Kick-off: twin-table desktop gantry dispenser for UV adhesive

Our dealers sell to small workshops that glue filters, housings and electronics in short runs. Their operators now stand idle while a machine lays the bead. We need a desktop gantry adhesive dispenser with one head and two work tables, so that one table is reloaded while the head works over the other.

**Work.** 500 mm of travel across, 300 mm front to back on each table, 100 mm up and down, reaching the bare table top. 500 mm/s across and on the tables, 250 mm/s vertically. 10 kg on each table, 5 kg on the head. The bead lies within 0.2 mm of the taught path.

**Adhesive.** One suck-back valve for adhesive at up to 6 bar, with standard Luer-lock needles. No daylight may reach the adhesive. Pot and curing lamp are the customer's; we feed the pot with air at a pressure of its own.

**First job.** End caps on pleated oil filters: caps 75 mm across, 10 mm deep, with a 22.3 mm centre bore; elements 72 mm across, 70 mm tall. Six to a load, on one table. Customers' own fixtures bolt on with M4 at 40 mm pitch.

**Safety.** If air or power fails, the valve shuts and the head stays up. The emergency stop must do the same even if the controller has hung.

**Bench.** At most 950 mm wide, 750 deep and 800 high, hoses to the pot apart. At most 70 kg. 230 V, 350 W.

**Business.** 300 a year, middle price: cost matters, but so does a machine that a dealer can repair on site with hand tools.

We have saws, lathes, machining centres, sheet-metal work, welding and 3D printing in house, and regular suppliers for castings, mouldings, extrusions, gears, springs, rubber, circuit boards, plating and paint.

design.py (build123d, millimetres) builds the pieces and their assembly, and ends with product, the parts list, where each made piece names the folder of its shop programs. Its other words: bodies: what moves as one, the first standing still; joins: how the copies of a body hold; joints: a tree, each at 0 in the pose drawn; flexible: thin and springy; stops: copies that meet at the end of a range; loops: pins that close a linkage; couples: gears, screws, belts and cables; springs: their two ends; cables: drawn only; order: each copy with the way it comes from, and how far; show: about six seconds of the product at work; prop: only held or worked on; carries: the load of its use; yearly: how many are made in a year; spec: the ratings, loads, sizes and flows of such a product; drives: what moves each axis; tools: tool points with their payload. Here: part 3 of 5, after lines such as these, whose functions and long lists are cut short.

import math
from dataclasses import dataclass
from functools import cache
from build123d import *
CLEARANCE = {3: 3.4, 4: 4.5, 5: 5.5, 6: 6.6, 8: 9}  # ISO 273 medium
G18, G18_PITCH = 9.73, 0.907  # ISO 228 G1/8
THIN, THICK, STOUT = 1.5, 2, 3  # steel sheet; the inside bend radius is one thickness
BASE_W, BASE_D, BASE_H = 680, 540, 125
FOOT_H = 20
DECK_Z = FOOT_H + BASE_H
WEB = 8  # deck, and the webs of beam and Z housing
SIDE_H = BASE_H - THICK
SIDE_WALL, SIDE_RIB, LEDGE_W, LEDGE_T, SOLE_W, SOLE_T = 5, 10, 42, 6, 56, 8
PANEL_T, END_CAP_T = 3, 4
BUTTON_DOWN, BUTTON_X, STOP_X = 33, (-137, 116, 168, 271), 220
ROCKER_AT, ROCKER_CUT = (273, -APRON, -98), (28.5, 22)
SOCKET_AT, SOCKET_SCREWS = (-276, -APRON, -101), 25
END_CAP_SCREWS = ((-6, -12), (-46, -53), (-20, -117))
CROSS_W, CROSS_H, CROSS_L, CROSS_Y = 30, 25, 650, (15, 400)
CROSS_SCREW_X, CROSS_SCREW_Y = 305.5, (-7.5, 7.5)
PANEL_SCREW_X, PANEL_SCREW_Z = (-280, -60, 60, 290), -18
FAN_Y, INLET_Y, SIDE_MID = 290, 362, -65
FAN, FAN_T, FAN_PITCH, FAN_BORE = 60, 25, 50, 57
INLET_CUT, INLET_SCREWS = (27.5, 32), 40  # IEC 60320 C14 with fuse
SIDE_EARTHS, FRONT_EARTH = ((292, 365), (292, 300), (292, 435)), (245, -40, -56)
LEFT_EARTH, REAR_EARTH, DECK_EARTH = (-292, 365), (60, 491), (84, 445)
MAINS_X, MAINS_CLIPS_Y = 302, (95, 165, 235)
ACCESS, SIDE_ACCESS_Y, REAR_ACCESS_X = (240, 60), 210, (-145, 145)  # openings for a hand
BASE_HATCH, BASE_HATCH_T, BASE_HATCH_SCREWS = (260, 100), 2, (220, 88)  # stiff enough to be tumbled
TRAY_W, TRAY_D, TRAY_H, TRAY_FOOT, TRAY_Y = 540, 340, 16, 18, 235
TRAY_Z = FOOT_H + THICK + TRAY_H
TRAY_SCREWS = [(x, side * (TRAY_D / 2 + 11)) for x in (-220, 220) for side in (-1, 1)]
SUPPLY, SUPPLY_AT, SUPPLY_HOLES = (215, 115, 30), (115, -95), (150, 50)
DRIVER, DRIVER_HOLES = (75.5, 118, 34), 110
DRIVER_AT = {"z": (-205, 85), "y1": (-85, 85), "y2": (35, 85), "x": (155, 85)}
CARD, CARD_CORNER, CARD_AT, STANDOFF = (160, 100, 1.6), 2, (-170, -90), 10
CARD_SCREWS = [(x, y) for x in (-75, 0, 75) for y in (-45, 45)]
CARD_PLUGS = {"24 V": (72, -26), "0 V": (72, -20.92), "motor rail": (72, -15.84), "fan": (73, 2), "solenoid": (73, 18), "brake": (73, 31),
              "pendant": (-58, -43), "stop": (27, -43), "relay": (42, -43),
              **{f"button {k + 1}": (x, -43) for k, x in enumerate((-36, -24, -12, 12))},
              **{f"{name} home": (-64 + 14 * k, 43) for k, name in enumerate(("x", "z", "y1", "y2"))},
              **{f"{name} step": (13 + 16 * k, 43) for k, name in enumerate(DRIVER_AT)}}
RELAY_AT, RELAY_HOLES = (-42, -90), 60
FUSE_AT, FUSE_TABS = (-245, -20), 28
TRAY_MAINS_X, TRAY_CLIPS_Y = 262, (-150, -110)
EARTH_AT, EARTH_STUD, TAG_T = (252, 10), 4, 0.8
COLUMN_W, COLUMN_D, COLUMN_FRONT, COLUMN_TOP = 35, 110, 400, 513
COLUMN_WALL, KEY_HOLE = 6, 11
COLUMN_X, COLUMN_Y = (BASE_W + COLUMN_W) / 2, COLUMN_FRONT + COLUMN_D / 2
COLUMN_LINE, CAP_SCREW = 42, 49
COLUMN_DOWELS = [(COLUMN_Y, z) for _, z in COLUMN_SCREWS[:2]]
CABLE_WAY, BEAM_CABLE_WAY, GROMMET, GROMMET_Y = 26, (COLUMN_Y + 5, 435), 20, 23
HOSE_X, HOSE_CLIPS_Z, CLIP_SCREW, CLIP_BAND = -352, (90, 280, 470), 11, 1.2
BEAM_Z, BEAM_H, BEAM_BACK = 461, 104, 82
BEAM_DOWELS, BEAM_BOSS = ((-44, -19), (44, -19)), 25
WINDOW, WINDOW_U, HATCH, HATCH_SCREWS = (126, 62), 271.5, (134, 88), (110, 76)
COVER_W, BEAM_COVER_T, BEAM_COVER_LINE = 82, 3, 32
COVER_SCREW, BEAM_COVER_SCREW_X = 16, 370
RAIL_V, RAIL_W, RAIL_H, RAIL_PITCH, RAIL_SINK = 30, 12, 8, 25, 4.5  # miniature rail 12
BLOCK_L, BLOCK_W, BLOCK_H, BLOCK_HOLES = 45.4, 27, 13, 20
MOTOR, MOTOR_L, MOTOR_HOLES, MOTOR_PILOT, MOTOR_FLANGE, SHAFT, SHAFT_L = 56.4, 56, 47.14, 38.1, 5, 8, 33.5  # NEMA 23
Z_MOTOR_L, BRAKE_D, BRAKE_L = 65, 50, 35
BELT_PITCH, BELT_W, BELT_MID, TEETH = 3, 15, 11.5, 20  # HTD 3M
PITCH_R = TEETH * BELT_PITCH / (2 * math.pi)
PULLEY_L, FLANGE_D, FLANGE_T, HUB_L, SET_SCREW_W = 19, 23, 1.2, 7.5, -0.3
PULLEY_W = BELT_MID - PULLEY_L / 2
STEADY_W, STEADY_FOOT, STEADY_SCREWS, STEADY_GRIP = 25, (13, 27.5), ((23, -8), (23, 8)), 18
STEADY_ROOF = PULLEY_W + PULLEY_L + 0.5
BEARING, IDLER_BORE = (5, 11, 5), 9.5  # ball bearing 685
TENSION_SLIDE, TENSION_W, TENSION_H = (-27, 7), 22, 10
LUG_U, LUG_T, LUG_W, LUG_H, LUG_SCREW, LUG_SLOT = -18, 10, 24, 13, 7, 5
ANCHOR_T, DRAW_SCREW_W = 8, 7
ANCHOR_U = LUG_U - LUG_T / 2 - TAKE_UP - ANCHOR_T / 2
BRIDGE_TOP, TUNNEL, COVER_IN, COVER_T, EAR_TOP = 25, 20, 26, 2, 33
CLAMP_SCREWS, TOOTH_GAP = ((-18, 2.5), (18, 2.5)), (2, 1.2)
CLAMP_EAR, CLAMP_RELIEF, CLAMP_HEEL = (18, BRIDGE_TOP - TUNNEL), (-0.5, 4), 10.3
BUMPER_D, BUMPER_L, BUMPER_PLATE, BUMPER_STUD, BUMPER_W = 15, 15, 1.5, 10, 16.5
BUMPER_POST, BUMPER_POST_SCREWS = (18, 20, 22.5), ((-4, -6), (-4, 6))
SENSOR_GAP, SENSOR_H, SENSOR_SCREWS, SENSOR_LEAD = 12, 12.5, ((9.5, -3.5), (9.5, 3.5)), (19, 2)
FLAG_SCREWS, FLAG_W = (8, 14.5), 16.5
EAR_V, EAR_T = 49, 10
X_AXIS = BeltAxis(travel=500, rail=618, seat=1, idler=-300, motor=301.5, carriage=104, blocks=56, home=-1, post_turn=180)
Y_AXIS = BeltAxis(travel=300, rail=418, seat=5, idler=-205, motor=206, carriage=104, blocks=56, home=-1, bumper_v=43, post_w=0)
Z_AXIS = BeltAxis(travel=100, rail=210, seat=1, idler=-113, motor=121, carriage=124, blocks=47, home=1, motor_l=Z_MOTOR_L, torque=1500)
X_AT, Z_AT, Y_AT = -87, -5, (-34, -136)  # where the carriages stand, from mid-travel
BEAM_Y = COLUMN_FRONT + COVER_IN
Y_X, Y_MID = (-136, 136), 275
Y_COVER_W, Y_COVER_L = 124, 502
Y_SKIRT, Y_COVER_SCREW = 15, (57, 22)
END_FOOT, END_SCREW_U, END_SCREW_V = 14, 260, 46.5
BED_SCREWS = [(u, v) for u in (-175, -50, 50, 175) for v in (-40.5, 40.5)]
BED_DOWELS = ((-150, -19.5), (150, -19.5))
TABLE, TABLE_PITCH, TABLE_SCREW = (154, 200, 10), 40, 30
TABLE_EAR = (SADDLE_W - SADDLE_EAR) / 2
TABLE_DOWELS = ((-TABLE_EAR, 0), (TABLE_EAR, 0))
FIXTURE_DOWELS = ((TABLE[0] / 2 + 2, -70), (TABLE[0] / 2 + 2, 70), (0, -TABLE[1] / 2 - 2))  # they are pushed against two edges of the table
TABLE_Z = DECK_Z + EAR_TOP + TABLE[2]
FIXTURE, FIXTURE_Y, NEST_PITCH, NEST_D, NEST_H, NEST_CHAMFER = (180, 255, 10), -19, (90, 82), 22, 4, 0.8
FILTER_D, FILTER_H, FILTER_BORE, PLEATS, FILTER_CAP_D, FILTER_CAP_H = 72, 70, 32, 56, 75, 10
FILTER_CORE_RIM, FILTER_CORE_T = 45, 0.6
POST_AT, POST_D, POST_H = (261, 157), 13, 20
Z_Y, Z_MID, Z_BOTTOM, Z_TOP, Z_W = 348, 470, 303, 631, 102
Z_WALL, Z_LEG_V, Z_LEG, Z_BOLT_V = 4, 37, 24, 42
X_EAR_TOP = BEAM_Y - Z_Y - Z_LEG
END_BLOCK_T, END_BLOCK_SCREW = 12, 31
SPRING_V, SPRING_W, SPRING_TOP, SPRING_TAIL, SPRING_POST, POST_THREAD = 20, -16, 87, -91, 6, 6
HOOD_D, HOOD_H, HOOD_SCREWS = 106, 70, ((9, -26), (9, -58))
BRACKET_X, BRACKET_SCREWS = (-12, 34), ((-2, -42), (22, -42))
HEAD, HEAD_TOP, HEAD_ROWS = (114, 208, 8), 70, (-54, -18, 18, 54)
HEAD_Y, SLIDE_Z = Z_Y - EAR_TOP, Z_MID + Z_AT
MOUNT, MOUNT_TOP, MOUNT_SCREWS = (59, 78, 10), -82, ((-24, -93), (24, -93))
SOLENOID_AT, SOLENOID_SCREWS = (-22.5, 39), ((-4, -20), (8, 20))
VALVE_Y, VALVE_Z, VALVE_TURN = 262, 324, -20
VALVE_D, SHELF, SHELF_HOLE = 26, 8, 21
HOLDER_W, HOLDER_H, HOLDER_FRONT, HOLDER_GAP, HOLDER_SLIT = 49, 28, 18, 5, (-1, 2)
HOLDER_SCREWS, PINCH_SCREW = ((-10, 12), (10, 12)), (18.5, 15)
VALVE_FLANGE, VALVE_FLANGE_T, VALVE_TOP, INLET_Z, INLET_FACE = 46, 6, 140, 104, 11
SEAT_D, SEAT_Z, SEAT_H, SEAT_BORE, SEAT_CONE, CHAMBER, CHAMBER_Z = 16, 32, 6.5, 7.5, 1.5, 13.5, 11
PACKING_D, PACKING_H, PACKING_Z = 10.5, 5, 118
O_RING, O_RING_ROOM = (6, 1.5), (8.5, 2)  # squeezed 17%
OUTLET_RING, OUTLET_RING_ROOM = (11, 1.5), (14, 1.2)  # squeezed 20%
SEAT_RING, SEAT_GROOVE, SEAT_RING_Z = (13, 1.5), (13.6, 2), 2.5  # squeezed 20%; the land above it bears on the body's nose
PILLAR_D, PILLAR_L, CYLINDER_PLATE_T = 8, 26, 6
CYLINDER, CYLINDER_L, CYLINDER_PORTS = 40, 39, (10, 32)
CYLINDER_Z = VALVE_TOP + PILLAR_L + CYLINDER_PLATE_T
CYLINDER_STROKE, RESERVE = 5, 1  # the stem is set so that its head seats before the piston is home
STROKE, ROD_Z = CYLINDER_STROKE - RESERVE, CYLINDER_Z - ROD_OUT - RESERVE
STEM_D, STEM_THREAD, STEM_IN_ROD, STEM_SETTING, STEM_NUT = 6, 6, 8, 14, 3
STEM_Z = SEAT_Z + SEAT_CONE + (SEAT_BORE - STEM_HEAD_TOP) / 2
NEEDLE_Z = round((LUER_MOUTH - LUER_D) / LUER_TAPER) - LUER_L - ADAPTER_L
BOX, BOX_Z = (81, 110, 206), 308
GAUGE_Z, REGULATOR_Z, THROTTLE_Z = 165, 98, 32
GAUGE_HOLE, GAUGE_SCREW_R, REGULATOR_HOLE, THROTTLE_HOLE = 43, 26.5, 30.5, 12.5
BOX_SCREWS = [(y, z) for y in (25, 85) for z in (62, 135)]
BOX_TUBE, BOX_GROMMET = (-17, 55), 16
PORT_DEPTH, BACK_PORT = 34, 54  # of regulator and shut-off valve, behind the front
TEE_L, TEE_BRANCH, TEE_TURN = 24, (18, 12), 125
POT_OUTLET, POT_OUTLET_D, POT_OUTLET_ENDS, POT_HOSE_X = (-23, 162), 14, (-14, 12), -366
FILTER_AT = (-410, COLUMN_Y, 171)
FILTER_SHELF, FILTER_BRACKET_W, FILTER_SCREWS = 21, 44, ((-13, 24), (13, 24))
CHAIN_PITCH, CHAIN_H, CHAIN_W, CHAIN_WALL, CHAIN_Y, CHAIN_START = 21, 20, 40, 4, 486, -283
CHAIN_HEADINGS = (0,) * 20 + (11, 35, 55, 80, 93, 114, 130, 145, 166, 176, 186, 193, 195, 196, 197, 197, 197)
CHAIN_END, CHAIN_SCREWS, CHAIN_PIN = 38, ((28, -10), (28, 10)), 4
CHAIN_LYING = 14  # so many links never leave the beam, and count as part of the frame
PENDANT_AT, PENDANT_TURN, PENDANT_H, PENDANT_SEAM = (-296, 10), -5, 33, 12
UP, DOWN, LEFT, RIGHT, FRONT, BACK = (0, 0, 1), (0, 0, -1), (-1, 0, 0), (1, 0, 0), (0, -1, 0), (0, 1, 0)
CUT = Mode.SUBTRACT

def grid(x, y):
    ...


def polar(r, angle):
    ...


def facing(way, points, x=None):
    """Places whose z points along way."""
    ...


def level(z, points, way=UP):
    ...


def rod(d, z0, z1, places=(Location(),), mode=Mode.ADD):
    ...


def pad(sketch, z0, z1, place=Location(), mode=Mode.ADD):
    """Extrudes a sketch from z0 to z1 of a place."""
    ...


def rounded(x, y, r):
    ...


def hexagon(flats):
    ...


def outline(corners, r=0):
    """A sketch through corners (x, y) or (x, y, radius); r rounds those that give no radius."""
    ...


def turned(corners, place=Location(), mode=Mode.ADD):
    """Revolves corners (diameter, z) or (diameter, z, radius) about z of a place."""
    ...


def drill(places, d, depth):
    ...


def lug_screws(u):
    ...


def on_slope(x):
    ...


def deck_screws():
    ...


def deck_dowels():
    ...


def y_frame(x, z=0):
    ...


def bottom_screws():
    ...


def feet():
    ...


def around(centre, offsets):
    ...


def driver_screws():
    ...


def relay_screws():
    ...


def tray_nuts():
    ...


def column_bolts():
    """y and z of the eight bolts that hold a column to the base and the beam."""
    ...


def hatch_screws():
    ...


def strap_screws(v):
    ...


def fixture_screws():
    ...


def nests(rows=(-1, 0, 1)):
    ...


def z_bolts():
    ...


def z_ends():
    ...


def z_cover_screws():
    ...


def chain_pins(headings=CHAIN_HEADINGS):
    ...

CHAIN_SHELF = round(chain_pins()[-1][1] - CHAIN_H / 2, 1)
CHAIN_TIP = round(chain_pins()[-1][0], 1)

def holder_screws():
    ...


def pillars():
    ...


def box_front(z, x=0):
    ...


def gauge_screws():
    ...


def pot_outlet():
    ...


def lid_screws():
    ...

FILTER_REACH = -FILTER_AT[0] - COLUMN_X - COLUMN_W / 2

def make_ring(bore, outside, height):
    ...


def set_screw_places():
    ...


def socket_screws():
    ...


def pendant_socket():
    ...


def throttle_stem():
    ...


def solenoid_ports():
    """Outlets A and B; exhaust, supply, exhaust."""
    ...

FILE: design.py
def make_solenoid_coil():
    front = facing(FRONT, [(4, -69, 11.5)])
    with BuildPart() as coil:
        pad(rounded(27, 21, 2), -24, 0, front[0])
        rod(17, 0, 5, front)
        rod(2, 0, 5, [front[0] * p for p in PolarLocations(8.8, 10)], CUT)
    return coil.part


def make_solenoid_plug():
    front = facing(FRONT, [(32.5, -69, 11.5)])[0]
    with BuildPart() as plug:
        pad(rounded(30, 20, 3), -24, 0, front)
        turned([(5, 0), (16, 0), (16, 8, 1.5), (5, 8)], front * Pos(8, 0))
    return plug.part


def make_silencer():
    with BuildPart() as silencer:
        turned([(0, -6), (G18, -6), (G18, 0), (15, 0), (15, 30, 2), (0, 30)])
        with PolarLocations(7.5, 8), Locations((0, 0, 8), (0, 0, 19)):
            Box(2, 1.6, 8, mode=CUT)
    return silencer.part


def knob(d, z0, z1, place=Location()):
    turned([(0, z0), (d, z0), (d - 2, z1, 2), (0, z1)], place)
    rod(2.4, z0 + 4, z1, [place * p for p in PolarLocations(d / 2, 12)], CUT)


def make_gauge():
    with BuildPart() as gauge:
        turned([(0, -40), (12, -40), (12, -22), (42, -22), (42, 0), (62, 0), (62, 2, 0.8), (45, 2), (43, 6, 1), (39, 6), (39, 2), (0, 2)])
        drill(level(2, [polar(GAUGE_SCREW_R, a) for a in (90, 210, 330)]), CLEARANCE[3], 2)
        rod(4, 2, 4.6)
        pad(outline([(-16, -0.3), (6, -1), (6, 1), (-16, 0.3)]), 4, 4.4, Rot(0, 0, 10))  # pointer
    return gauge.part


def make_gauge_dial():
    with BuildPart() as dial:
        add(make_ring(4, 39, 1))
        with PolarLocations(16, 21, -45, 270, endpoint=True), Locations((0, 0, 1)):
            Box(3.5, 0.6, 0.6, mode=CUT)
    return dial.part


def make_gauge_glass():
    with BuildPart() as glass:
        rod(39, 5, 5.8)
    return glass.part


def make_regulator():
    with BuildPart() as regulator:
        pad(rounded(40, 40, 5), -48, -THIN)
        rod(30, -THIN, 8)
        knob(28, 8, 30)
        for way in (FRONT, BACK):  # push-in ports
            rod(13, 20, 28, facing(way, [(0, 0, -PORT_DEPTH)]))
        rod(10, -BACK_PORT, -48)  # for the gauge
    return regulator.part


def make_throttle():
    with BuildPart() as throttle:
        pad(rounded(20, 20, 3), 8 - BACK_PORT, -THIN)
        rod(12, -THIN, 5)
        rod(6, 5, 16)
        rod(12, -BACK_PORT, 8 - BACK_PORT)  # push-in inlet
        drill([throttle_outlet()], G18, 7)
    return throttle.part


def throttle_outlet():
    return facing(BACK, [(0, 10, -PORT_DEPTH)])[0]


def make_air_tee():
    reach, height = TEE_BRANCH
    branch = facing(RIGHT, [(0, 0, height)])
    with BuildPart() as tee:
        pad(hexagon(13), 0, 4)
        rod(G18, -6, 0)
        rod(12.8, 4, TEE_L)
        rod(12, 0, reach, branch)
        rod(6, -6, TEE_L, mode=CUT)
        rod(6, 7, reach, branch, CUT)
        rod(4, 0, reach, branch, CUT)
    return tee.part


def make_pot_outlet():
    with BuildPart() as union:
        rod(POT_OUTLET_D, *POT_OUTLET_ENDS)
        pad(hexagon(17), 0, 4)
        rod(6, *POT_OUTLET_ENDS, mode=CUT)
    return union.part


def make_throttle_knob():
    with BuildPart() as handle:
        knob(23, 5.5, 20)
        rod(6, 5, 16, mode=CUT)
    return handle.part


def filter_ports():
    """Outlet, inlet and gauge."""
    return [*facing(FRONT, [(0, -20, 0)], UP), *facing(BACK, [(0, 20, 0)]), *facing(LEFT, [(-25, 0, 14)])]


def make_filter_body():
    with BuildPart() as body:
        pad(rounded(40, 40, 4), -FILTER_SHELF, FILTER_SHELF)
        drill(level(FILTER_SHELF, [(0, 0)]), 30, 8)
        rod(13, -5, 0, filter_ports()[2:])
        drill(filter_ports(), G18, 8)
        drill(level(-FILTER_SHELF, [(0, 0)], DOWN), 34, 8)
    return body.part


def make_filter_knob():
    with BuildPart() as bonnet:
        rod(30, FILTER_SHELF - 7, FILTER_SHELF + 12)
        rod(28.5, FILTER_SHELF + 12, 46)
        knob(28, 46, 89)
    return bonnet.part


def make_filter_bowl():
    top = -FILTER_SHELF
    with BuildPart() as bowl:
        turned([(35, top), (33, top - 53, 10), (0, top - 53), (0, top - 51), (29, top - 51, 8), (30, top + 7), (34, top + 7), (34, top)])
    return bowl.part


def make_filter_gauge():
    with BuildPart() as gauge:
        turned([(0, -6), (G18, -6), (G18, 0), (40, 0, 3), (40, 22), (0, 22)])
    return gauge.part


def make_filter_bezel():
    with BuildPart() as bezel:
        turned([(0, 22), (40, 22), (40, 17), (41.4, 17), (41.4, 25, 2), (36, 25), (36, 23.5), (0, 23.5)])
    return bezel.part


def make_filter_element():
    with BuildPart() as element:
        with BuildSketch():
            Polygon(*[polar(r, (k + turn) * 360 / PLEATS) for k in range(PLEATS) for turn, r in ((-0.3, FILTER_D / 2), (0.3, FILTER_D / 2), (0.5, FILTER_D / 2 - 12))],
                    align=None)
            Circle(FILTER_BORE / 2, mode=CUT)
        extrude(amount=FILTER_H)
    return element.part


def make_filter_core():
    tube, t = FILTER_BORE - 0.4, FILTER_CORE_T
    with BuildPart() as core:
        turned([(tube - 2 * t, 0), (tube, 0), (tube, FILTER_H), (FILTER_CORE_RIM, FILTER_H), (FILTER_CORE_RIM, FILTER_H + t), (tube - 2 * t, FILTER_H + t)])
    return core.part


def make_filter_cap():
    hub = NEST_D + 0.3
    with BuildPart() as cap:
        turned([(hub, 0), (FILTER_CAP_D, 0), (FILTER_CAP_D, FILTER_CAP_H), (FILTER_D + 0.4, FILTER_CAP_H), (FILTER_D + 0.4, 1), (hub + 3, 1), (hub + 3, 8), (hub, 8)])
    return cap.part


# ======== Where each copy sits, and the order of assembly

PLACES, BODIES = {}, {"frame": []}


def fit(piece, places, body="frame"):
    """Places copies of a piece on a body, and gives their names."""
    places = [places] if isinstance(places, Location) else list(places)
    known = PLACES.setdefault(piece, [])
    names = [f"{piece}-{len(known) + k + 1}" for k in range(len(places))]
    known += places
    BODIES.setdefault(body, []).extend(names)
    return names


def point(place, local=(0, 0, 0)):
    return [round(c, 3) for c in (place * Pos(*local)).position]


def toward(place, local=UP):
    return [round(c, 4) for c in (place * Pos(*local)).position - place.position]


def step(names, way=UP, travel=40):
    return {"put": names, "from": list(way), "travel": travel}


def put(piece, places, way=UP, travel=40, body="frame"):
    return step(fit(piece, places, body), way, travel)


def drive_in(piece, places, frame=Location(), body="frame", travel=None):
    """Screws and the like, which go in along their own axis."""
    places = [frame * p for p in places]
    return put(piece, places, toward(places[0]), travel or int(piece.rpartition("x")[2]) + 8, body)


def aside(group, steps, way, travel):
    return [{"group": group, "steps": steps}, step(["@" + group], way, travel)]


def clinch(piece, sheet, places, frame=Location(), body="frame", travel=8):
    """Nuts, standoffs and studs that are pressed into the piece of the step sheet."""
    pressed = drive_in(piece, places, frame, body, travel)  # in painted pieces they go in before the powder coat
    JOINS.extend([name, sheet["put"][0], "press"] for name in pressed["put"])
    return pressed


def dowelled(size, depth, holder, mouths, frame=Location(), body="frame"):
    """Dowels that are pressed so deep into the piece of the step holder."""
    return clinch(f"Dowel {size}", holder, [mouth * Pos(0, 0, -depth) for mouth in mouths], frame, body, depth + 4)


BASE = Pos(0, 0, DECK_Z)
TRAY = Pos(0, TRAY_Y, TRAY_Z)
BEAM = Plane((0, BEAM_Y, BEAM_Z), x_dir=RIGHT, z_dir=FRONT).location
Z_UNIT = Plane((X_AT, Z_Y, Z_MID), x_dir=UP, z_dir=FRONT).location
HOOD = Pos(X_AT, Z_Y + WEB, Z_TOP)
HEAD_PLATE = facing(FRONT, [(X_AT, HEAD_Y, SLIDE_Z)])[0]
HOLDER = Pos(X_AT, VALVE_Y, VALVE_Z)
VALVE = HOLDER * Rot(0, 0, VALVE_TURN)
GLUE_PORT = VALVE * facing(RIGHT, [(INLET_FACE, 0, INLET_Z)])[0]
AIR_PORTS = [VALVE * p * Rot(0, 0, turn) for p, turn in zip(facing(RIGHT, [(CYLINDER / 2, 0, CYLINDER_Z + z) for z in CYLINDER_PORTS]), (10, 25))]
SOLENOID = HOOD * Pos(*SOLENOID_AT)
CONTROLLER = Pos(12, 288, 585) * Rot(0, 10, 0)
LINKS = [Pos(x, CHAIN_Y, z) * Rot(0, -heading, 0) for (x, z), heading in zip(chain_pins(), CHAIN_HEADINGS)]
CHAIN_MID = CHAIN_SHELF + CHAIN_H / 2
AIR_BOX = Pos(-COLUMN_X - COLUMN_W / 2, COLUMN_FRONT, BOX_Z)
AIR_TEE = AIR_BOX * box_front(THROTTLE_Z) * throttle_outlet() * Rot(0, 0, TEE_TURN)
FILTER = Pos(*FILTER_AT)
PENDANT = BASE * Pos(*PENDANT_AT) * Rot(0, 0, PENDANT_TURN)
ROCKER, SOCKET = [BASE * p for p in facing(FRONT, [ROCKER_AT, SOCKET_AT])]
PLUGS = [SOCKET * Pos(0, 0, 6), PENDANT * pendant_socket()]
FAN_PLACE, INLET = [BASE * p for p in facing(RIGHT, [(BASE_W / 2, y, SIDE_MID) for y in (FAN_Y, INLET_Y)])]
AXES = {"x": (X_AXIS, BEAM, X_AT, "frame", "x carriage"), "z": (Z_AXIS, Z_UNIT, Z_AT, "x carriage", "z slide"),
        "y1": (Y_AXIS, y_frame(Y_X[0], DECK_Z), Y_AT[0], "frame", "left table"), "y2": (Y_AXIS, y_frame(Y_X[1], DECK_Z), Y_AT[1], "frame", "right table")}
SOLE_Z = DECK_Z - SIDE_H + SOLE_T
SIDE_TAGS = [facing(UP, [(x, y, SOLE_Z)], turn)[0] for (x, y), turn in zip(SIDE_EARTHS, (LEFT, LEFT, BACK))]
LEFT_TAG, REAR_TAG, DECK_TAG = Pos(*LEFT_EARTH, SOLE_Z), facing(UP, [(*REAR_EARTH, SOLE_Z)], LEFT)[0], facing(DOWN, [(*DECK_EARTH, DECK_Z - WEB)], FRONT)[0]
FRONT_TAG, TRAY_TAG = BASE * facing(BACK, [FRONT_EARTH], UP)[0], TRAY * Pos(*EARTH_AT) * Rot(0, 0, 180)
HANDS = ((-1, "Left"), (1, "Right"))
JOINTS, COUPLES, DRIVES = [], [], []

def tensioner(name):
    """The idler's axle stands on a slide behind the web, which is drawn tight and clamped from the front."""
    axis, frame, _, fixed, _ = AXES[name]
    up, idler = toward(frame), frame * Pos(axis.idler, 0)
    slide = [put("Tension slide", idler * Pos(0, 0, -WEB), body=fixed), put("Idler axle", idler, up, 10, fixed),
             drive_in("Cap screw M4x12", level(-WEB - TENSION_H, [(0, 0)], DOWN), idler, fixed)]
    return [*aside(f"{name} tensioner", slide, toward(frame, DOWN), 110),
            put("Tension lug", idler * Pos(LUG_U, 0), up, 20, fixed), drive_in("Cap screw M4x30", level(LUG_H, lug_screws(LUG_U)), idler, fixed),
            put("Tension anchor", idler * Pos(ANCHOR_U, 0), up, 20, fixed), drive_in("Cap screw M4x20", level(LUG_H, lug_screws(ANCHOR_U)), idler, fixed),
            drive_in("Hexagon screw M4x20", facing(LEFT, [(ANCHOR_U - ANCHOR_T / 2, 0, DRAW_SCREW_W)]), idler, fixed)]


def end_stops(name):
    """A buffer on a post at each end, which meets the carriage's end face."""
    axis, frame, _, fixed, _ = AXES[name]
    steps = []
    for k, (foot, post) in enumerate(zip(axis.bumpers(), axis.posts())):
        place = frame * foot * facing(LEFT, [(0, 0, BUMPER_W)])[0]
        buffer = [copy for piece in ("Bumper stud", "Bumper", "Bumper face") for copy in fit(piece, place, fixed)]
        steps += aside(f"{name} stop {k + 1}", [put("Bumper post", frame * post, body=fixed), step(buffer, toward(place), 15)], toward(frame), 30)
    return [*steps, drive_in("Button screw M4x30", level(axis.post_w + BUMPER_POST[2], axis.post_screws()), frame, fixed)]


def belt_axis(name, carriage, speed, more=(), brake=False):
    """The steps for one axis, built lying flat: rails, motor, idler, belt with its clamp, blocks, carriage, stops and sensor."""
    axis, frame, at, fixed, moving = AXES[name]
    letter, rotor, roller = name[0].upper(), f"{name} motor", f"{name} idler"
    up, down, along = toward(frame), toward(frame, DOWN), toward(frame, RIGHT)
    slide, motor, idler = frame * Pos(at, 0), frame * Pos(axis.motor, 0), frame * Pos(axis.idler, 0)
    pulley = motor * Rot(0, 0, (axis.motor - axis.idler) % BELT_PITCH * 360 / (TEETH * BELT_PITCH))
    homeward = Rot(0, 0, 90 - 90 * axis.home)
    steps = [put(f"{letter} rail", [frame * Pos(0, v, axis.seat) for v in (-RAIL_V, RAIL_V)], up, 30, fixed),
             drive_in("Cap screw M3x8", level(axis.seat + RAIL_H - RAIL_SINK, axis.rail_screws()), frame, fixed)]
    kind = "Brake motor" if brake else "Stepper motor"
    stator, shaft = fit(kind, motor * Pos(0, 0, -WEB) * Rot(0, 0, -90), fixed), fit(f"{kind} shaft", pulley * Pos(0, 0, -WEB), rotor)
    wheel = fit("Drive pulley", pulley, rotor)
    steps += aside(f"{name} motor", [step(stator + shaft), step(wheel, up), *[drive_in("Set screw M3x5", [p], pulley, rotor) for p in set_screw_places()]], down, 115)
    steps += [drive_in("Cap screw M4x12", level(-WEB - MOTOR_FLANGE, axis.motor_screws(), DOWN), frame, fixed), *tensioner(name)]
    tread = fit("Idler", idler, roller)
    bearings = [step(fit("Bearing inner ring", idler * Pos(0, 0, w), fixed) + fit("Bearing outer ring", idler * Pos(0, 0, w), roller), way, 10)
                for w, way in ((PULLEY_W, down), (PULLEY_W + PULLEY_L - BEARING[2], up))]
    JOINS.extend([bearing["put"][1], tread[0], "press"] for bearing in bearings)
    steps += aside(f"{name} idler", [step(tread), bearings[0], put("Idler spacer", idler * Pos(0, 0, PULLEY_W + BEARING[2]), up, 20, fixed), bearings[1]], up, 40)
    belt, clamp = fit(f"{letter} belt", idler * Pos(0, 0, BELT_MID), fixed), fit("Belt clamp", slide * Pos(0, 0, TUNNEL), moving)
    steps += [put("E-clip", idler * Pos(0, 0, PULLEY_W + PULLEY_L + 0.1), toward(frame, LEFT), 10, fixed),
              {"put": belt, "in_place": "wound"}]  # the endless belt is looped over pulley and slackened idler
    steady, roof = fit("Pulley steady", motor, fixed), motor * Pos(0, 0, STEADY_ROOF)
    rings = fit("Steady outer ring", roof, fixed) + fit("Steady inner ring", roof, rotor)
    JOINS.append([rings[0], steady[0], "press"])
    steps += [*aside(f"{name} steady", [step(steady), step(rings, up, 10)], up, 30),
              drive_in("Cap screw M3x25", level(STEADY_GRIP, STEADY_SCREWS), motor, fixed),
              {"put": clamp, "path": [toward(frame, (0, -2.5, 0)), toward(frame, (0, 0, 30))]},
              put("Belt strap", slide * Pos(0, CLAMP_HEEL, TUNNEL), up, 30, moving),
              drive_in("Button screw M3x12", strap_screws(CLAMP_HEEL + STOUT), slide * Pos(0, 0, TUNNEL), moving),
              *[put(f"{letter} guide block", [slide * Pos(u, v, axis.seat) for v in (-RAIL_V, RAIL_V)], along, round(axis.rail / 2 - at - u + BLOCK_L), moving)
                for u in (-axis.blocks / 2, axis.blocks / 2)]]
    flag, sensor = slide * homeward * Pos(axis.carriage / 2, RAIL_V, axis.seat + FLAG_W), frame * Pos(*axis.sensor()) * homeward
    steps += [*aside(f"{name} carriage", [carriage, put("Home flag", flag, toward(flag, RIGHT), 20, moving),
                                          drive_in("Button screw M3x6", facing(RIGHT, [(1, v, 0) for v in FLAG_SCREWS]), flag, moving), *more], up, 60),
              drive_in(f"Cap screw M3x{BRIDGE_TOP - BLOCK_H - axis.seat - 1}", level(BRIDGE_TOP - 4, axis.block_screws()), slide, moving),
              drive_in("Sunk screw M3x12", level(BRIDGE_TOP, CLAMP_SCREWS), slide, moving), *end_stops(name),
              put("Home sensor", sensor, up, 20, fixed), drive_in("Button screw M3x6", level(3, SENSOR_SCREWS), sensor, fixed)]
    # Z reaches down to the bare table; over a fixture, the taught program ends the stroke higher
    JOINTS.extend([{"name": name, "type": "slide", "on": fixed, "moves": moving, "at": point(slide, (0, 0, BELT_MID)), "axis": along,
                    "range": [-axis.travel / 2 - at, axis.travel / 2 - at],
                    **({"after": {"z": 50}} if name == "y1" else {})},  # the needle lifts clear of the work first
                   {"name": rotor, "type": "hinge", "on": fixed, "moves": rotor, "at": point(motor), "axis": up},
                   {"name": roller, "type": "hinge", "on": fixed, "moves": roller, "at": point(idler), "axis": up}])
    COUPLES.extend([{"follows": rotor, "drive": name, "between": [wheel[0], clamp[0]], "belt": belt[0], "ratio": -360 / (TEETH * BELT_PITCH)},
                    {"follows": roller, "drive": rotor, "between": [tread[0], wheel[0]], "belt": belt[0]}])
    stall = axis.torque / PITCH_R  # a stepper is run at half its holding torque
    DRIVES.append({"joint": name, "by": stator + shaft, "rated": int(stall / 2), "peak": int(stall), "speed": speed, "brake": brake})
    return steps


def press_joint(name, place, travel):
    JOINTS.append({"name": name, "type": "slide", "on": "frame", "moves": name, "at": point(place), "axis": toward(place, DOWN), "range": [0, travel]})


def earthed(tags):
    """Toothed tags, each under a screw of its own, on spots that are masked from anodising."""
    return [drive_in("Earth tag", tags, travel=10), drive_in("Button screw M4x6", [tag * Pos(0, 0, TAG_T) for tag in tags])]


def clipped(clips, screw):
    return [drive_in("Hose clip", clips, travel=10), drive_in(screw, [clip * Pos(CLIP_SCREW, 0, 2 * CLIP_BAND) for clip in clips])]


def base_frame():
    member = put("Cross member", BASE * Pos(0, CROSS_Y[0], -WEB))
    sides = {hand: put(f"{side} side", BASE * Pos(hand * BASE_W / 2, 0), (hand, 0, 0), 70) for hand, side in HANDS}
    steps = [member, dowelled("6x16", 9, member, level(-WEB, deck_dowels()), BASE), *sides.values(),
             *[dowelled("6x16", SIDE_RIB, side, facing((hand, 0, 0), [(hand * BASE_W / 2, y, z) for y, z in COLUMN_DOWELS]), BASE) for hand, side in sides.items()],
             put("Cross member", BASE * Pos(0, CROSS_Y[1], -WEB), BACK, 170),
             drive_in("Sunk screw M5x16", level(-WEB, [(side * CROSS_SCREW_X, y + dy) for side in (-1, 1) for y in CROSS_Y for dy in CROSS_SCREW_Y]), BASE),
             put("Foot washer", level(FOOT_H, feet()), DOWN, 10), *[step(fit("Foot stud", foot) + fit("Foot", foot), DOWN, 30) for foot in level(FOOT_H, feet())],
             *earthed([*SIDE_TAGS, LEFT_TAG]), *clipped(facing(UP, [(MAINS_X, y, SOLE_Z) for y in MAINS_CLIPS_Y], LEFT), "Button screw M4x8")]
    front = [put("Front panel", BASE), *earthed([FRONT_TAG])]
    for name, x in zip(("left start", "purge", "reset", "right start"), BUTTON_X):
        place = BASE * on_slope(x)
        front += [step(fit("Push button body", place) + fit("Push button", place, name), toward(place), 50),
                  put("Push button nut", place * Pos(0, 0, -PANEL_T - 3), toward(place, DOWN), 40)]
        press_joint(name, place, 2.5)
    stop = BASE * on_slope(STOP_X)
    press_joint("stop button", stop * Pos(0, 0, 0.5), 4)
    front += [put("Stop disc", stop, toward(stop), 10),
              step(fit("Stop button body", stop * Pos(0, 0, 0.5)) + fit("Stop button head", stop * Pos(0, 0, 0.5), "stop button"), toward(stop), 50),
              put("Stop button nut", stop * Pos(0, 0, -PANEL_T - 4), toward(stop, DOWN), 40),
              step(fit("Mains switch", ROCKER) + fit("Mains rocker", ROCKER), FRONT),
              put("Switch boot", ROCKER, BACK, 30), put("Pendant socket", SOCKET, FRONT),
              drive_in("Jack post", socket_screws(), SOCKET * Pos(0, 0, 1), travel=12)]
    for hand, piece in ((-1, "Left end cap"), (1, "Right end cap")):
        end = BASE * Pos(hand * BASE_W / 2, 0)
        front += [put(piece, end, (hand, 0, 0)), drive_in("Sunk screw M3x10", facing((hand, 0, 0), [(0, y, z) for y, z in END_CAP_SCREWS]), end)]
    fan = FAN_PLACE * Pos(0, 0, -SIDE_WALL - FAN_T)
    return [*steps, *aside("front", front, FRONT, 60),
            drive_in("Cap screw M4x40", facing(BACK, [(x, CROSS_W, PANEL_SCREW_Z) for x in PANEL_SCREW_X]), BASE),
            step(fit("Fan", fan) + fit("Fan rotor", fan), LEFT),
            put("Fan guard", FAN_PLACE, RIGHT),
            drive_in("Button screw M4x40", level(1.6, grid(FAN_PITCH, FAN_PITCH)), FAN_PLACE),
            put("Lock nut M4", [fan * p for p in level(0, grid(FAN_PITCH, FAN_PITCH), DOWN)], LEFT, 15),
            put("Mains inlet", INLET, RIGHT), drive_in("Sunk screw M3x8", level(3, [(-INLET_SCREWS / 2, 0), (INLET_SCREWS / 2, 0)]), INLET),
            put("Inlet boot", INLET, LEFT, 30), put("Rear panel", BASE * Pos(0, BASE_D), BACK, 70), *earthed([REAR_TAG])]


def y_units():
    plate = put("Deck", BASE)
    deck, covers = [plate, *earthed([DECK_TAG])], []
    v, w = Y_COVER_SCREW
    for name in ("y1", "y2"):
        _, frame, at, _, moving = AXES[name]
        saddle = put("Y saddle", frame * Pos(at, 0), body=moving)
        pins = dowelled("4x12", 7, saddle, level(EAR_TOP, [(at + y, x) for x, y in TABLE_DOWELS]), frame, moving)
        deck += [dowelled("4x12", WEB, plate, level(0, BED_DOWELS), frame), put("Y bed", frame), drive_in("Button screw M4x12", level(Y_AXIS.seat, BED_SCREWS), frame),
                 *belt_axis(name, saddle, 500, [pins])]
        cover = [put("Y cover", frame)]
        ends = [frame * Rot(0, 0, turn) * Pos(Y_COVER_L / 2, 0) for turn in (0, 180)]
        for end in ends:
            cover += [put("Y end plate", end, toward(end, RIGHT)), drive_in("Black button screw M3x8", facing(RIGHT, [(THIN, -v, w), (THIN, v, w)]), end)]
        table = Pos(frame.position.X, Y_MID + at, TABLE_Z)
        covers += [*aside(f"{name} cover", cover, UP, 60),
                   *[drive_in(screw, level(THIN, [(END_SCREW_U - Y_COVER_L / 2, side * END_SCREW_V) for side in (-1, 1)]), end) for screw,
                     end in zip(("Cap screw M4x8", "Cap screw M4x16"), ends)],
                   put("Table", table, body=moving), drive_in("Sunk screw M4x20", level(0, grid(2 * TABLE_EAR, 2 * TABLE_SCREW)), table, moving)]
    return [{"group": "deck", "steps": deck}, {"put": ["@deck"], "path": [[0, 0, 75], [0, -BASE_D - 60, 0]]}, drive_in("Sunk screw M4x16", level(0, deck_screws()), BASE, travel=60),
            *covers, put("Deck post", BASE * Pos(*POST_AT))]


def electrics():
    """The tray goes in before the deck, so that every lead is connected from above."""
    supply, card, sheet = TRAY * Pos(*SUPPLY_AT), TRAY * Pos(*CARD_AT, STANDOFF), put("Tray", TRAY)
    tray = [sheet, clinch("Clinch nut M4", sheet, level(-THICK, tray_nuts(), DOWN), TRAY),
            clinch("Clinch nut M4", sheet, level(THICK - TRAY_H, TRAY_SCREWS), TRAY),
            {**clinch("Card standoff", sheet, level(-STANDOFF - THICK, CARD_SCREWS), card), "from": list(DOWN), "travel": 20},
            {**clinch("Earth stud", sheet, level(-THICK, [EARTH_AT]), TRAY), "from": list(DOWN), "travel": 20},
            put("Earth tag", TRAY_TAG), put("Lock nut M4", TRAY_TAG * Pos(0, 0, TAG_T)),
            put("Power supply", supply), drive_in("Washer M4", level(-THICK, grid(*SUPPLY_HOLES), DOWN), supply, travel=10),  # a screw may enter the supply by 4 at most
            drive_in("Button screw M4x6", level(-THICK - 0.8, grid(*SUPPLY_HOLES), DOWN), supply),
            put("Stepper driver", [TRAY * Pos(*at) for at in DRIVER_AT.values()]), put("Fuse holder", TRAY * Pos(*FUSE_AT)),
            drive_in("Button screw M4x10", level(4, [*driver_screws(), FUSE_AT]), TRAY),
            put("Stop relay", TRAY * Pos(*RELAY_AT)), drive_in("Button screw M4x8", level(2, relay_screws()), TRAY),
            *clipped([TRAY * p for p in facing(UP, [(TRAY_MAINS_X, y, 0) for y in TRAY_CLIPS_Y], LEFT)], "Button screw M4x8"),
            put("Motion card", card), drive_in("Button screw M3x6", level(CARD[2], CARD_SCREWS), card),
            put("Bottom panel", Pos(0, 0, FOOT_H), DOWN), drive_in("Button screw M4x8", level(FOOT_H - TRAY_Z, TRAY_SCREWS, DOWN), TRAY)]
    return [*aside("electrics", tray, DOWN, 90), drive_in("Button screw M4x10", level(FOOT_H, bottom_screws(), DOWN))]


def hatches():
    """Behind them lie the fuse, the card, the drivers and the Y motors' plugs."""
    places = [BASE * p for p in (*facing(LEFT, [(-BASE_W / 2, SIDE_ACCESS_Y, SIDE_MID)]), *facing(BACK, [(x, BASE_D, SIDE_MID) for x in REAR_ACCESS_X]))]
    return [one for place in places for one in (put("Base hatch", place, toward(place), 20), drive_in("Button screw M4x8", level(BASE_HATCH_T, grid(*BASE_HATCH_SCREWS)), place))]


def bridge():
    """The beam goes endwise on to the left column; the right column then goes on to the dowels of base and beam."""
    tube, carriage = put("Beam", BEAM), put("X carriage", BEAM * Pos(X_AT, 0), body="x carriage")
    pins = dowelled("5x32", 10, carriage, level(X_EAR_TOP, [(X_AT, -EAR_V), (X_AT, EAR_V)]), BEAM, "x carriage")
    beam = [tube, *[dowelled("6x16", 10, tube, facing((end, 0, 0), [(end * BASE_W / 2, v, w) for v, w in BEAM_DOWELS]), BEAM) for end in (-1, 1)],
            *belt_axis("x", carriage, 500, [pins])]
    steps = []
    for hand, side in HANDS:
        top, inward = Pos(hand * COLUMN_X, COLUMN_Y, COLUMN_TOP), (-hand, 0, 0)
        bolts = facing((hand, 0, 0), [(hand * (BASE_W / 2 + COLUMN_WALL), y, z) for y, z in column_bolts()])
        column = [put(f"{side} column", top), drive_in("Beam grommet", facing(inward, [(hand * BASE_W / 2, *BEAM_CABLE_WAY)]), travel=20)]
        steps += [*aside(f"{side.lower()} column", column, (hand, 0, 0), 40), drive_in("Cap screw M6x16", bolts[:4], travel=50),
                  drive_in("Base grommet", facing(inward, [(hand * (BASE_W / 2 - SIDE_WALL), COLUMN_Y, SIDE_MID)]), BASE, travel=20),
                  *(aside("beam", beam, RIGHT, 40) if hand < 0 else []), drive_in("Cap screw M6x16", bolts[4:], travel=50),
                  put(f"{side} column cap", top), drive_in("Button screw M4x10", level(THIN, [(0, -CAP_SCREW), (0, CAP_SCREW)]), top)]
    cover = BEAM * Pos(0, 0, COVER_IN)
    return [*steps, put("Column grommet", Pos(-COLUMN_X, COLUMN_Y + GROMMET_Y, COLUMN_TOP + THIN), UP, 10),
            put("Beam hatch", [BEAM * Pos(end * WINDOW_U, 0, -BEAM_BACK - THIN) for end in (-1, 1)], BACK),
            drive_in("Button screw M3x6", level(-BEAM_BACK - THIN, hatch_screws(), DOWN), BEAM),
            *clipped(facing(BACK, [(HOSE_X, COLUMN_FRONT + COLUMN_D, z) for z in HOSE_CLIPS_Z], LEFT), "Button screw M4x8"),
            put("Beam cover", cover, FRONT), drive_in("Button screw M4x10", level(BEAM_COVER_T, grid(2 * BEAM_COVER_SCREW_X, 2 * COVER_SCREW)), cover)]


def link_body(k):
    return "frame" if k < CHAIN_LYING else f"chain link {k + 1}"


def cable_chain():
    """The links hang from one another on their pins, and the last is pinned to the carriage."""
    parts = fit("Chain fixed end", LINKS[0])
    for k, place in enumerate(LINKS):
        parts += fit("Chain link", place, link_body(k))
        bent = CHAIN_HEADINGS[k] - CHAIN_HEADINGS[k - 1]
        if k >= CHAIN_LYING:
            JOINTS.append({"name": link_body(k), "type": "hinge", "on": link_body(k - 1), "moves": link_body(k), "at": point(place), "axis": list(FRONT),
                           "range": [-bent, 40 - bent], "limp": True})
    return parts + fit("Chain moving end", Pos(CHAIN_TIP, CHAIN_Y, CHAIN_MID), "x carriage")


def z_unit():
    """It is built lying flat and hung on the carriage's dowels whole; the slide is pushed aside for each pair of bolts."""
    on, slide = "x carriage", "z slide"
    tail = Z_UNIT * Pos(Z_AT + SPRING_TAIL, SPRING_V)
    anchor = Z_UNIT * Pos(SPRING_TOP, SPRING_V)
    post = [put("Slide spring post", tail * Pos(0, 0, Z_AXIS.seat + BLOCK_H), BACK, 10, slide), drive_in("Cap screw M3x12", [Pos(0, 0, BRIDGE_TOP - 4)], tail, slide)]
    unit = [put("Z housing", Z_UNIT, body=on), put("Housing spring post", anchor * Pos(0, 0, -WEB), BACK, 30, on),
            drive_in("Cap screw M3x10", [Pos(0, 0, -3)], anchor, on),
            *belt_axis("z", put("Z slide", Z_UNIT * Pos(Z_AT, 0), body=slide), 250, post, brake=True),
            put("Z spring", tail * facing(RIGHT, [(SPRING_POST / 2, 0, SPRING_W)])[0], BACK, 30, on),
            put("Z end block", [Z_UNIT * Pos(u, 0) for u in z_ends()], FRONT, 40, on),
            drive_in("Cap screw M4x16", level(-WEB, [(u, side * END_BLOCK_SCREW) for u in z_ends() for side in (-1, 1)], DOWN), Z_UNIT, on)]
    bolts = [{**drive_in("Cap screw M5x30", level(-5, pair), Z_UNIT, on), "aside": dict.fromkeys(BODIES[slide], [0, 0, lift])}
             for pair, lift in ((z_bolts()[:2], 45), (z_bolts()[2:], -45))]
    outlets, inlets = solenoid_ports()
    solenoid = [step(fit("Solenoid valve", SOLENOID, on) + fit("Solenoid coil", SOLENOID, on) + fit("Solenoid plug", SOLENOID, on)),
                drive_in("Elbow G18", outlets, SOLENOID, on, 15), drive_in("Long elbow G18", inlets[1:2], SOLENOID, on, 15),
                drive_in("Silencer", inlets[::2], SOLENOID, on, 15)]
    bracket, chain_screws = HOOD * Pos(0, HOOD_D), [(CHAIN_TIP - u, CHAIN_Y + v) for u, v in CHAIN_SCREWS]
    sheet, angle = put("Motor hood", HOOD, body=on), put("Chain bracket", bracket, body=on)
    hood = [sheet, *[clinch("Clinch nut M3", sheet, facing((-side, 0, 0), [(side * (Z_LEG_V - THICK), y, z) for y, z in HOOD_SCREWS]), HOOD, on) for side in (-1, 1)],
            clinch("Clinch nut M3", sheet, level(-THICK, around(SOLENOID_AT, SOLENOID_SCREWS), DOWN), HOOD, on),
            clinch("Clinch nut M4", sheet, facing(FRONT, [(x, HOOD_D - THICK, z) for x, z in BRACKET_SCREWS]), HOOD, on)]
    shelf = [angle, clinch("Clinch nut M4", angle, level(CHAIN_SHELF - THICK, chain_screws, DOWN), body=on)]
    return [*aside("z unit", unit, FRONT, 70), *bolts,
            put("Z cover", Z_UNIT * Pos(0, 0, COVER_IN), FRONT, 30, on), drive_in("Button screw M4x8", level(COVER_IN + COVER_T, z_cover_screws()), Z_UNIT, on),
            *aside("hood", hood, BACK, HOOD_D + 8),
            *[drive_in("Sunk screw M3x20", facing((side, 0, 0), [(side * Z_W / 2, y, z) for y, z in HOOD_SCREWS]), HOOD, on) for side in (-1, 1)],
            *aside("chain bracket", shelf, BACK, 40), drive_in("Button screw M4x6", facing(BACK, [(x, THICK, z) for x, z in BRACKET_SCREWS]), bracket, on),
            *aside("solenoid", solenoid, UP, 40), drive_in("Cap screw M3x30", level(22, SOLENOID_SCREWS), SOLENOID, on),
            *[{"put": [link], "in_place": "opened"} for link in cable_chain()],  # the chain is snapped together in place, link by link
            drive_in("Button screw M4x6", level(COLUMN_TOP + 2, [(CHAIN_START - u, CHAIN_Y + v) for u, v in CHAIN_SCREWS])),
            drive_in("Button screw M4x8", level(CHAIN_SHELF + 2, chain_screws), body=on)]


def make_air_tube():
    """The short, stiff tube that carries the speed controller, from its lower port to the cylinder's elbow."""
    elbow = CONTROLLER.inverse() * AIR_PORTS[0]
    with BuildPart() as tube:
        with BuildLine():
            first, last = Line((0, 0, -9), (0, 0, -23)), Line(*[(elbow * Pos(x, 0, 13)).position for x in (22, 9)])
            Bezier(first @ 1, first @ 1 + (first % 1) * 16, last @ 0 - (last % 0) * 22, last @ 0)
        with BuildSketch(Plane.XY.offset(-9)):
            Circle(3)
            Circle(2, mode=CUT)
        sweep()
    return tube.part


def head():
    on, stem = "z slide", "valve stem"
    at = lambda z: VALVE * Pos(0, 0, z)
    valve = [put("Valve body", VALVE, body=on)]
    for k in range(3):
        valve += [put("Packing housing", at(PACKING_Z + k * PACKING_H), body=on),
                  put("Stem O-ring", at(PACKING_Z + (k + 1) * PACKING_H - O_RING_ROOM[1] + O_RING[1] / 2), body=on)]
    plate = at(CYLINDER_Z - CYLINDER_PLATE_T)
    cylinder = [step(fit("Air cylinder", at(CYLINDER_Z), on) + fit("Cylinder rod", at(CYLINDER_Z - RESERVE), stem)), drive_in("Elbow M5", AIR_PORTS, body=on, travel=12),
                put("Cylinder plate", plate, DOWN, 20, on), drive_in("Sunk screw M5x12", level(0, [(x, -y) for x, y in pillars()], DOWN), plate, on),
                *aside("stem", [put("Valve stem", at(STEM_Z), body=stem), put("Stem lock nut", at(ROD_Z - STEM_NUT), UP, 20, stem)], DOWN, 15)]
    valve += [put("Gland nut", at(PACKING_Z + 3 * PACKING_H), body=on), put("Valve pillar", [VALVE * p for p in level(VALVE_TOP, pillars())], body=on),
              *aside("cylinder", cylinder, UP, 150), drive_in("Black cap screw M5x45", level(VALVE_TOP - VALVE_FLANGE_T, pillars(), DOWN), VALVE, on),
              put("Nose O-ring", at(SEAT_Z + SEAT_H + OUTLET_RING_ROOM[1] / 2), DOWN, 20, on),
              *aside("seat", [put("Valve seat", at(SEAT_Z), body=on), put("Seat O-ring", at(SEAT_Z + SEAT_RING_Z), UP, 10, on)], DOWN, 20),
              put("Stem head", at(STEM_Z), DOWN, 20, stem), put("Valve spring", at(CHAMBER_Z), DOWN, 20, on), put("Valve cap", VALVE * Rot(0, 0, -15), DOWN, 50, on),
              put("Outlet O-ring", at(OUTLET_RING_ROOM[1] / 2), DOWN, 10, on), put("Needle adapter", VALVE, DOWN, 20, on),
              step(fit("Inlet fitting stud", GLUE_PORT, on) + fit("Inlet fitting", GLUE_PORT, on), toward(GLUE_PORT), 15)]
    mount = HEAD_PLATE * Pos(0, 0, HEAD[2])
    holder = [put("Valve bracket", mount, body=on), put("Valve clamp", HOLDER, FRONT, 20, on), drive_in("Sunk screw M4x20", level(0, holder_screws(), DOWN), mount, on)]
    rows = level(HEAD[2] - 4.5, [(x, y) for y in HEAD_ROWS for x in (-EAR_V, EAR_V)])
    JOINTS.append({"name": "valve", "type": "slide", "on": on, "moves": stem, "at": point(at(ROD_Z)), "axis": list(DOWN), "range": [0, STROKE]})
    DRIVES.append({"joint": "valve", "by": ["Air cylinder-1", "Cylinder rod-1"], "rated": 165, "peak": 247, "speed": 100})  # pull of a 25 bore at 4 and 6 bar
    return [put("Head plate", HEAD_PLATE, FRONT, 20, on), drive_in("Cap screw M4x12", rows[:4], HEAD_PLATE, on),
            drive_in("Black cap screw M4x12", rows[4:], HEAD_PLATE, on),
            *aside("holder", holder, FRONT, 20), drive_in("Black cap screw M4x12", level(MOUNT[2] - 4.5, MOUNT_SCREWS), mount, on),
            *aside("valve", valve, UP, 80), drive_in("Black cap screw M4x25", facing(FRONT, [(PINCH_SCREW[0], 4.5 - HOLDER_FRONT, PINCH_SCREW[1])]), HOLDER, on),
            *aside("needle", [put("Needle nut", at(-SHELF), body=on), put("Needle", at(NEEDLE_Z), UP, 90, on)], DOWN, 30),
            put("Air tube", CONTROLLER, toward(AIR_PORTS[0], RIGHT), 15, on),
            step(fit("Speed controller", CONTROLLER, on) + fit("Speed controller screw", CONTROLLER * throttle_stem(), on), toward(CONTROLLER), 16)]


def air_supply():
    gauge, regulator, throttle = [AIR_BOX * box_front(z) for z in (GAUGE_Z, REGULATOR_Z, THROTTLE_Z)]
    shelf = FILTER * Pos(FILTER_REACH, 0, FILTER_SHELF)
    dial = FILTER * filter_ports()[2]
    rear, bottom = lid_screws()
    box, lid = put("Air box", AIR_BOX), put("Air box lid", AIR_BOX)
    nuts = lambda sheet, screws, depth: clinch("Clinch nut M3", sheet, [p * Pos(0, 0, -depth) * Rot(180, 0, 0) for p in screws], AIR_BOX)
    return [*aside("air box", [box, nuts(box, gauge_screws(), THIN)], LEFT, 40),
            drive_in("Button screw M4x8", facing(LEFT, [(-THIN, y, z) for y, z in BOX_SCREWS]), AIR_BOX),
            put("Tube grommet", [AIR_BOX * Pos(*BOX_TUBE, z) for z in (THIN, BOX[2])], UP, 10),
            step(fit("Pressure gauge", gauge) + fit("Gauge dial", gauge * Pos(0, 0, 2)) + fit("Gauge glass", gauge), FRONT, 50),
            drive_in("Button screw M3x6", [p * Pos(0, 0, 2) for p in gauge_screws()], AIR_BOX),
            {"group": "shut-off", "steps": [put("Throttle valve", throttle), put("Air tee", AIR_TEE, UP, 10)]},
            {"put": ["@shut-off", *fit("Regulator", regulator)], "path": [[0, 35, 0], [-70, 0, 0]]},  # with their short tube between them
            put("Regulator nut", regulator, FRONT), put("Throttle nut", throttle, FRONT), put("Throttle knob", throttle, FRONT),
            put("Pot outlet", AIR_BOX * pot_outlet(), BACK, 20), put("Pot outlet nut", AIR_BOX * pot_outlet() * Pos(0, 0, -THIN - 4), FRONT, 15),
            *aside("lid", [lid, nuts(lid, rear, 2 * THIN), nuts(lid, bottom, 2 * THIN)], LEFT, 40),
            drive_in("Button screw M3x6", rear, AIR_BOX), drive_in("Button screw M3x6", bottom, AIR_BOX),
            put("Filter bracket", shelf, LEFT), drive_in("Button screw M4x8", facing(LEFT, [(-STOUT, y, z) for y, z in FILTER_SCREWS]), shelf),
            step(fit("Filter regulator", FILTER) + fit("Filter knob", FILTER) + fit("Filter bowl", FILTER) + fit("Filter gauge", dial) + fit("Filter gauge bezel",
                                              dial), DOWN, 75),
            put("Filter nut", FILTER * Pos(0, 0, FILTER_SHELF + STOUT), UP, 70),
            *[drive_in("Elbow G18", [port], FILTER, travel=15) for port in filter_ports()[:2]]]


def set_up():
    on = "left table"
    fixture = Pos(Y_X[0], Y_MID + Y_AT[0], TABLE_Z)
    caps = fit("Filter end cap", [fixture * p for p in level(FIXTURE[2], nests((1, 0)))], on)
    elements = fit("Filter element", [fixture * p for p in level(FIXTURE[2] + 1, nests((1,)))], on)
    core = fit("Filter core", PLACES["Filter element"][1], on)
    JOINS.extend([*[[cap, "Fixture-1", "rests"] for cap in caps], *[[element, cap, "rests"] for element, cap in zip(elements, caps)], [core[0], elements[1], "rests"]])
    plate = put("Fixture", fixture, body=on)
    steps = [{"group": "fixture", "steps": [plate, dowelled("4x12", 7, plate, level(0, FIXTURE_DOWELS, DOWN), fixture, on)]},
             {"put": ["@fixture"], "path": [[0, 0, 8], [0, -260, 0]]},
             drive_in("Cap screw M4x12", level(FIXTURE[2] - 5, fixture_screws()), fixture, on), step(caps, UP, 8),
             step(elements[:1], UP, 12), *aside("filter", [step(elements[1:]), step(core, UP, 80)], UP, 12),
             step([name for piece in ("Pendant back", "Pendant front", "Pendant screen", "Pendant keypad") for name in fit(piece, PENDANT)])]
    for plug in PLUGS:
        steps += [put("Pendant plug", plug, toward(plug), 20), drive_in("Thumbscrew", socket_screws(), plug * Pos(0, 0, 12), travel=35)]
    return steps


JOINS = [["Mains switch-1", "Front panel-1", "snap"], ["Valve cap-1", "Valve clamp-1", "clamp"], ["Pendant back-1", "Deck-1", "rests"],
         ["Gauge glass-1", "Pressure gauge-1", "press"], ["Filter gauge bezel-1", "Filter gauge-1", "press"],
         ["Throttle knob-1", "Throttle valve-1", "press"],
         ["Switch boot-1", "Mains switch-1", "press"], ["Inlet boot-1", "Mains inlet-1", "press"],
         ["Air tube-1", "Elbow M5-1", "press"], ["Speed controller-1", "Air tube-1", "press"]]  # push-in collets grip the tube
ORDER = [*base_frame(), *electrics(), *bridge(), *z_unit(), *air_supply(), *y_units(), *head(), *hatches(), *set_up()]


# ======== Leads and tubes

def laid(body, d, *corners):
    """Straight runs with bends of four diameters between them."""
    corners = [Vector(*c) for c in corners]
    ways = [(b - a).normalized() for a, b in zip(corners, corners[1:])]
    marks = [(corners[0], ways[0])]
    for corner, a, b in zip(corners[1:], ways, ways[1:]):
        lead = 4 * d * math.tan(math.radians(a.get_angle(b)) / 2) + 0.5
        marks += [(corner - a * lead, a), (corner + b * lead, b)]
    return [[body, [round(c, 1) for c in p], [round(c, 3) for c in way]] for p, way in [*marks, (corners[-1], ways[-1])]]

def hung(body, first, *points, last=None):
    """A free curve through points, which starts along first and ends along last."""
    points = [Vector(*p) for p in points]
    chords = [(b - a).normalized() for a, b in zip(points, points[1:])]
    ways = [Vector(*first) if first else chords[0], *[a + b for a, b in zip(chords, chords[1:])], Vector(*last) if last else chords[-1]]
    return [[body, [round(c, 1) for c in p], [round(c, 3) for c in way.normalized()]] for p, way in zip(points, ways)]


def through_chain(y):
    marks = [[link_body(k), point(LINKS[k], (CHAIN_PITCH / 2, y - CHAIN_Y, 0)), toward(LINKS[k], RIGHT)] for k in (0, *range(CHAIN_LYING - 2, len(LINKS), 2))]
    return [*marks, ["x carriage", [CHAIN_TIP - CHAIN_END, y, CHAIN_MID], list(LEFT)]]


def lead(d, finish, *runs):
    return {"d": d, "finish": finish, "through": [mark for run in runs for mark in run]}


def wire(d, colour, *corners):
    return lead(d, f"{colour} plastic", laid("frame", d, *corners))


def card_plug(name, z, dx=0, dy=0):
    """From a socket of the motion card straight up to the height z."""
    x, y, top = point(TRAY * Pos(*CARD_AT, STANDOFF) * Pos(dx, dy), (*CARD_PLUGS[name], CARD[2]))
    return (x, y, top), (x, y, z)


def card_terminal(name, z):
    """From a screw terminal of the motion card sideways, then up."""
    x, y, mid = point(TRAY * Pos(*CARD_AT, STANDOFF), (*CARD_PLUGS[name], CARD[2] + 3))
    return (x + 5, y, mid), (x + 20, y, mid), (x + 20, y, z)


def driver_plug(name, y, out, z):
    """From a terminal of a driver sideways, then up to the height z."""
    x, y, mid = point(TRAY * Pos(*DRIVER_AT[name]), (DRIVER[0] / 2 + 10, y, 18))
    return (x, y, mid), (x + out, y, mid), (x + out, y, z)


def supply_screw(k, out, z):
    """From terminal k (-4 to -2 plus, -1 to 1 minus, 2 earth, 3 neutral, 4 live) sideways, then up."""
    x, y, mid = point(TRAY * Pos(*SUPPLY_AT), (SUPPLY[0] / 2 - 2, 9.5 * k, 14))
    return (x, y, mid), (x + out, y, mid), (x + out, y, z)


def relay_tab(x, y, z):
    x, y, top = point(TRAY * Pos(*RELAY_AT), (8 * x, 16 * y, 44))
    return (x, y, top), (x, y, z)


def tab(place, x, y, depth, out):
    return point(place, (x, y, -depth)), point(place, (x, y, -depth - out))


def motor_plug(name, out):
    axis, frame = AXES[name][:2]
    return [point(frame, (axis.motor - MOTOR / 2 - 2 - u, 0, 7 - WEB - axis.motor_l)) for u in (out, 0)]


def brake_plug(out):
    return [point(Z_UNIT, (Z_AXIS.motor - BRAKE_D / 2 - 2 - u, 0, -WEB - Z_MOTOR_L - BRAKE_L / 2)) for u in (out, 0)]


def fuse_tab(end, z):
    x, y, top = point(TRAY * Pos(*FUSE_AT), (end * FUSE_TABS / 2, 0, 12))
    return (x, y, top), (x, y, z)


def barrel(tag, out=14):
    """From the crimp of an earth tag straight on."""
    return [point(tag, (0, 14 + y, 2.5)) for y in (0, out)]


def sensor_lead(name, out):
    axis, frame = AXES[name][:2]
    return [point(frame, axis.sensor(*SENSOR_LEAD, -w)) for w in (out, 0)]


SIDE_HOLE_Z = DECK_Z + SIDE_MID


LANES = {"solenoid": -13.4, "brake": -9.8, "motor": -5.7, "sensor": -1.8, "air": 5, "adhesive": 12}  # from the middle of the chain


def lane(name):
    return CHAIN_Y + LANES[name]


def to_the_carriage(d, name, inboard, *corners):
    """From the base, which it leaves from x = inboard, up the left column, out of its cap and through the chain."""
    x, y = -COLUMN_X - 7, lane(name)
    low = y - GROMMET_Y
    return [*laid("frame", d, *corners, (inboard, low, SIDE_HOLE_Z), (x, low, SIDE_HOLE_Z), (x, low, 425), (x, y, 475), (x, y, COLUMN_TOP - 24)),
            *hung("frame", (4, 0, 5), (-COLUMN_X, y, COLUMN_TOP + 1), (-336, y, COLUMN_TOP + 9), last=RIGHT), *through_chain(y)]


def under_the_hood(d, name, x, *corners):
    """From the chain's end down behind the motor hood, and in at its open bottom."""
    y = lane(name)
    return laid("x carriage", d, (CHAIN_TIP - CHAIN_END - 6, y, CHAIN_MID), (x, y, CHAIN_MID), (x, y, 548), *corners)


def mains_cable(live, neutral, *corners):
    """A sheath along corners; each core runs on from its first terminal to its second."""
    cores = [wire(2.5, colour, *start, *[(x + dx, y, z) for x, y, z in corners], *end[::-1]) for colour, dx, (start, end) in (("brown", 1.3, live), ("blue", -1.3, neutral))]
    return [*cores, wire(6, "grey", *corners)]


def mains():
    x, _, z = point(ROCKER)
    low, high = SOLE_Z + CLIP_BAND + 3, TRAY_Z + CLIP_BAND + 3
    return [*mains_cable((tab(INLET, -7, 3, 32, 25), tab(ROCKER, 10, 5.5, 26, 15)), (tab(INLET, 7, 3, 32, 27), tab(ROCKER, 10, -5.5, 26, 15)),
                         (282, 338, 83), (282, 322, 83), (MAINS_X, 262, low), (MAINS_X, 78, low), (x + 10, 42, z), (x + 10, 30, z)),
            *mains_cable((tab(ROCKER, 0, 5.5, 26, 15), supply_screw(4, 43, 0)[:2]), (tab(ROCKER, 0, -5.5, 26, 15), supply_screw(3, 40, 0)[:2]),
                         (x, 30, z), (x, 40, z), (TRAY_MAINS_X, 68, high), (TRAY_MAINS_X, 140, high))]
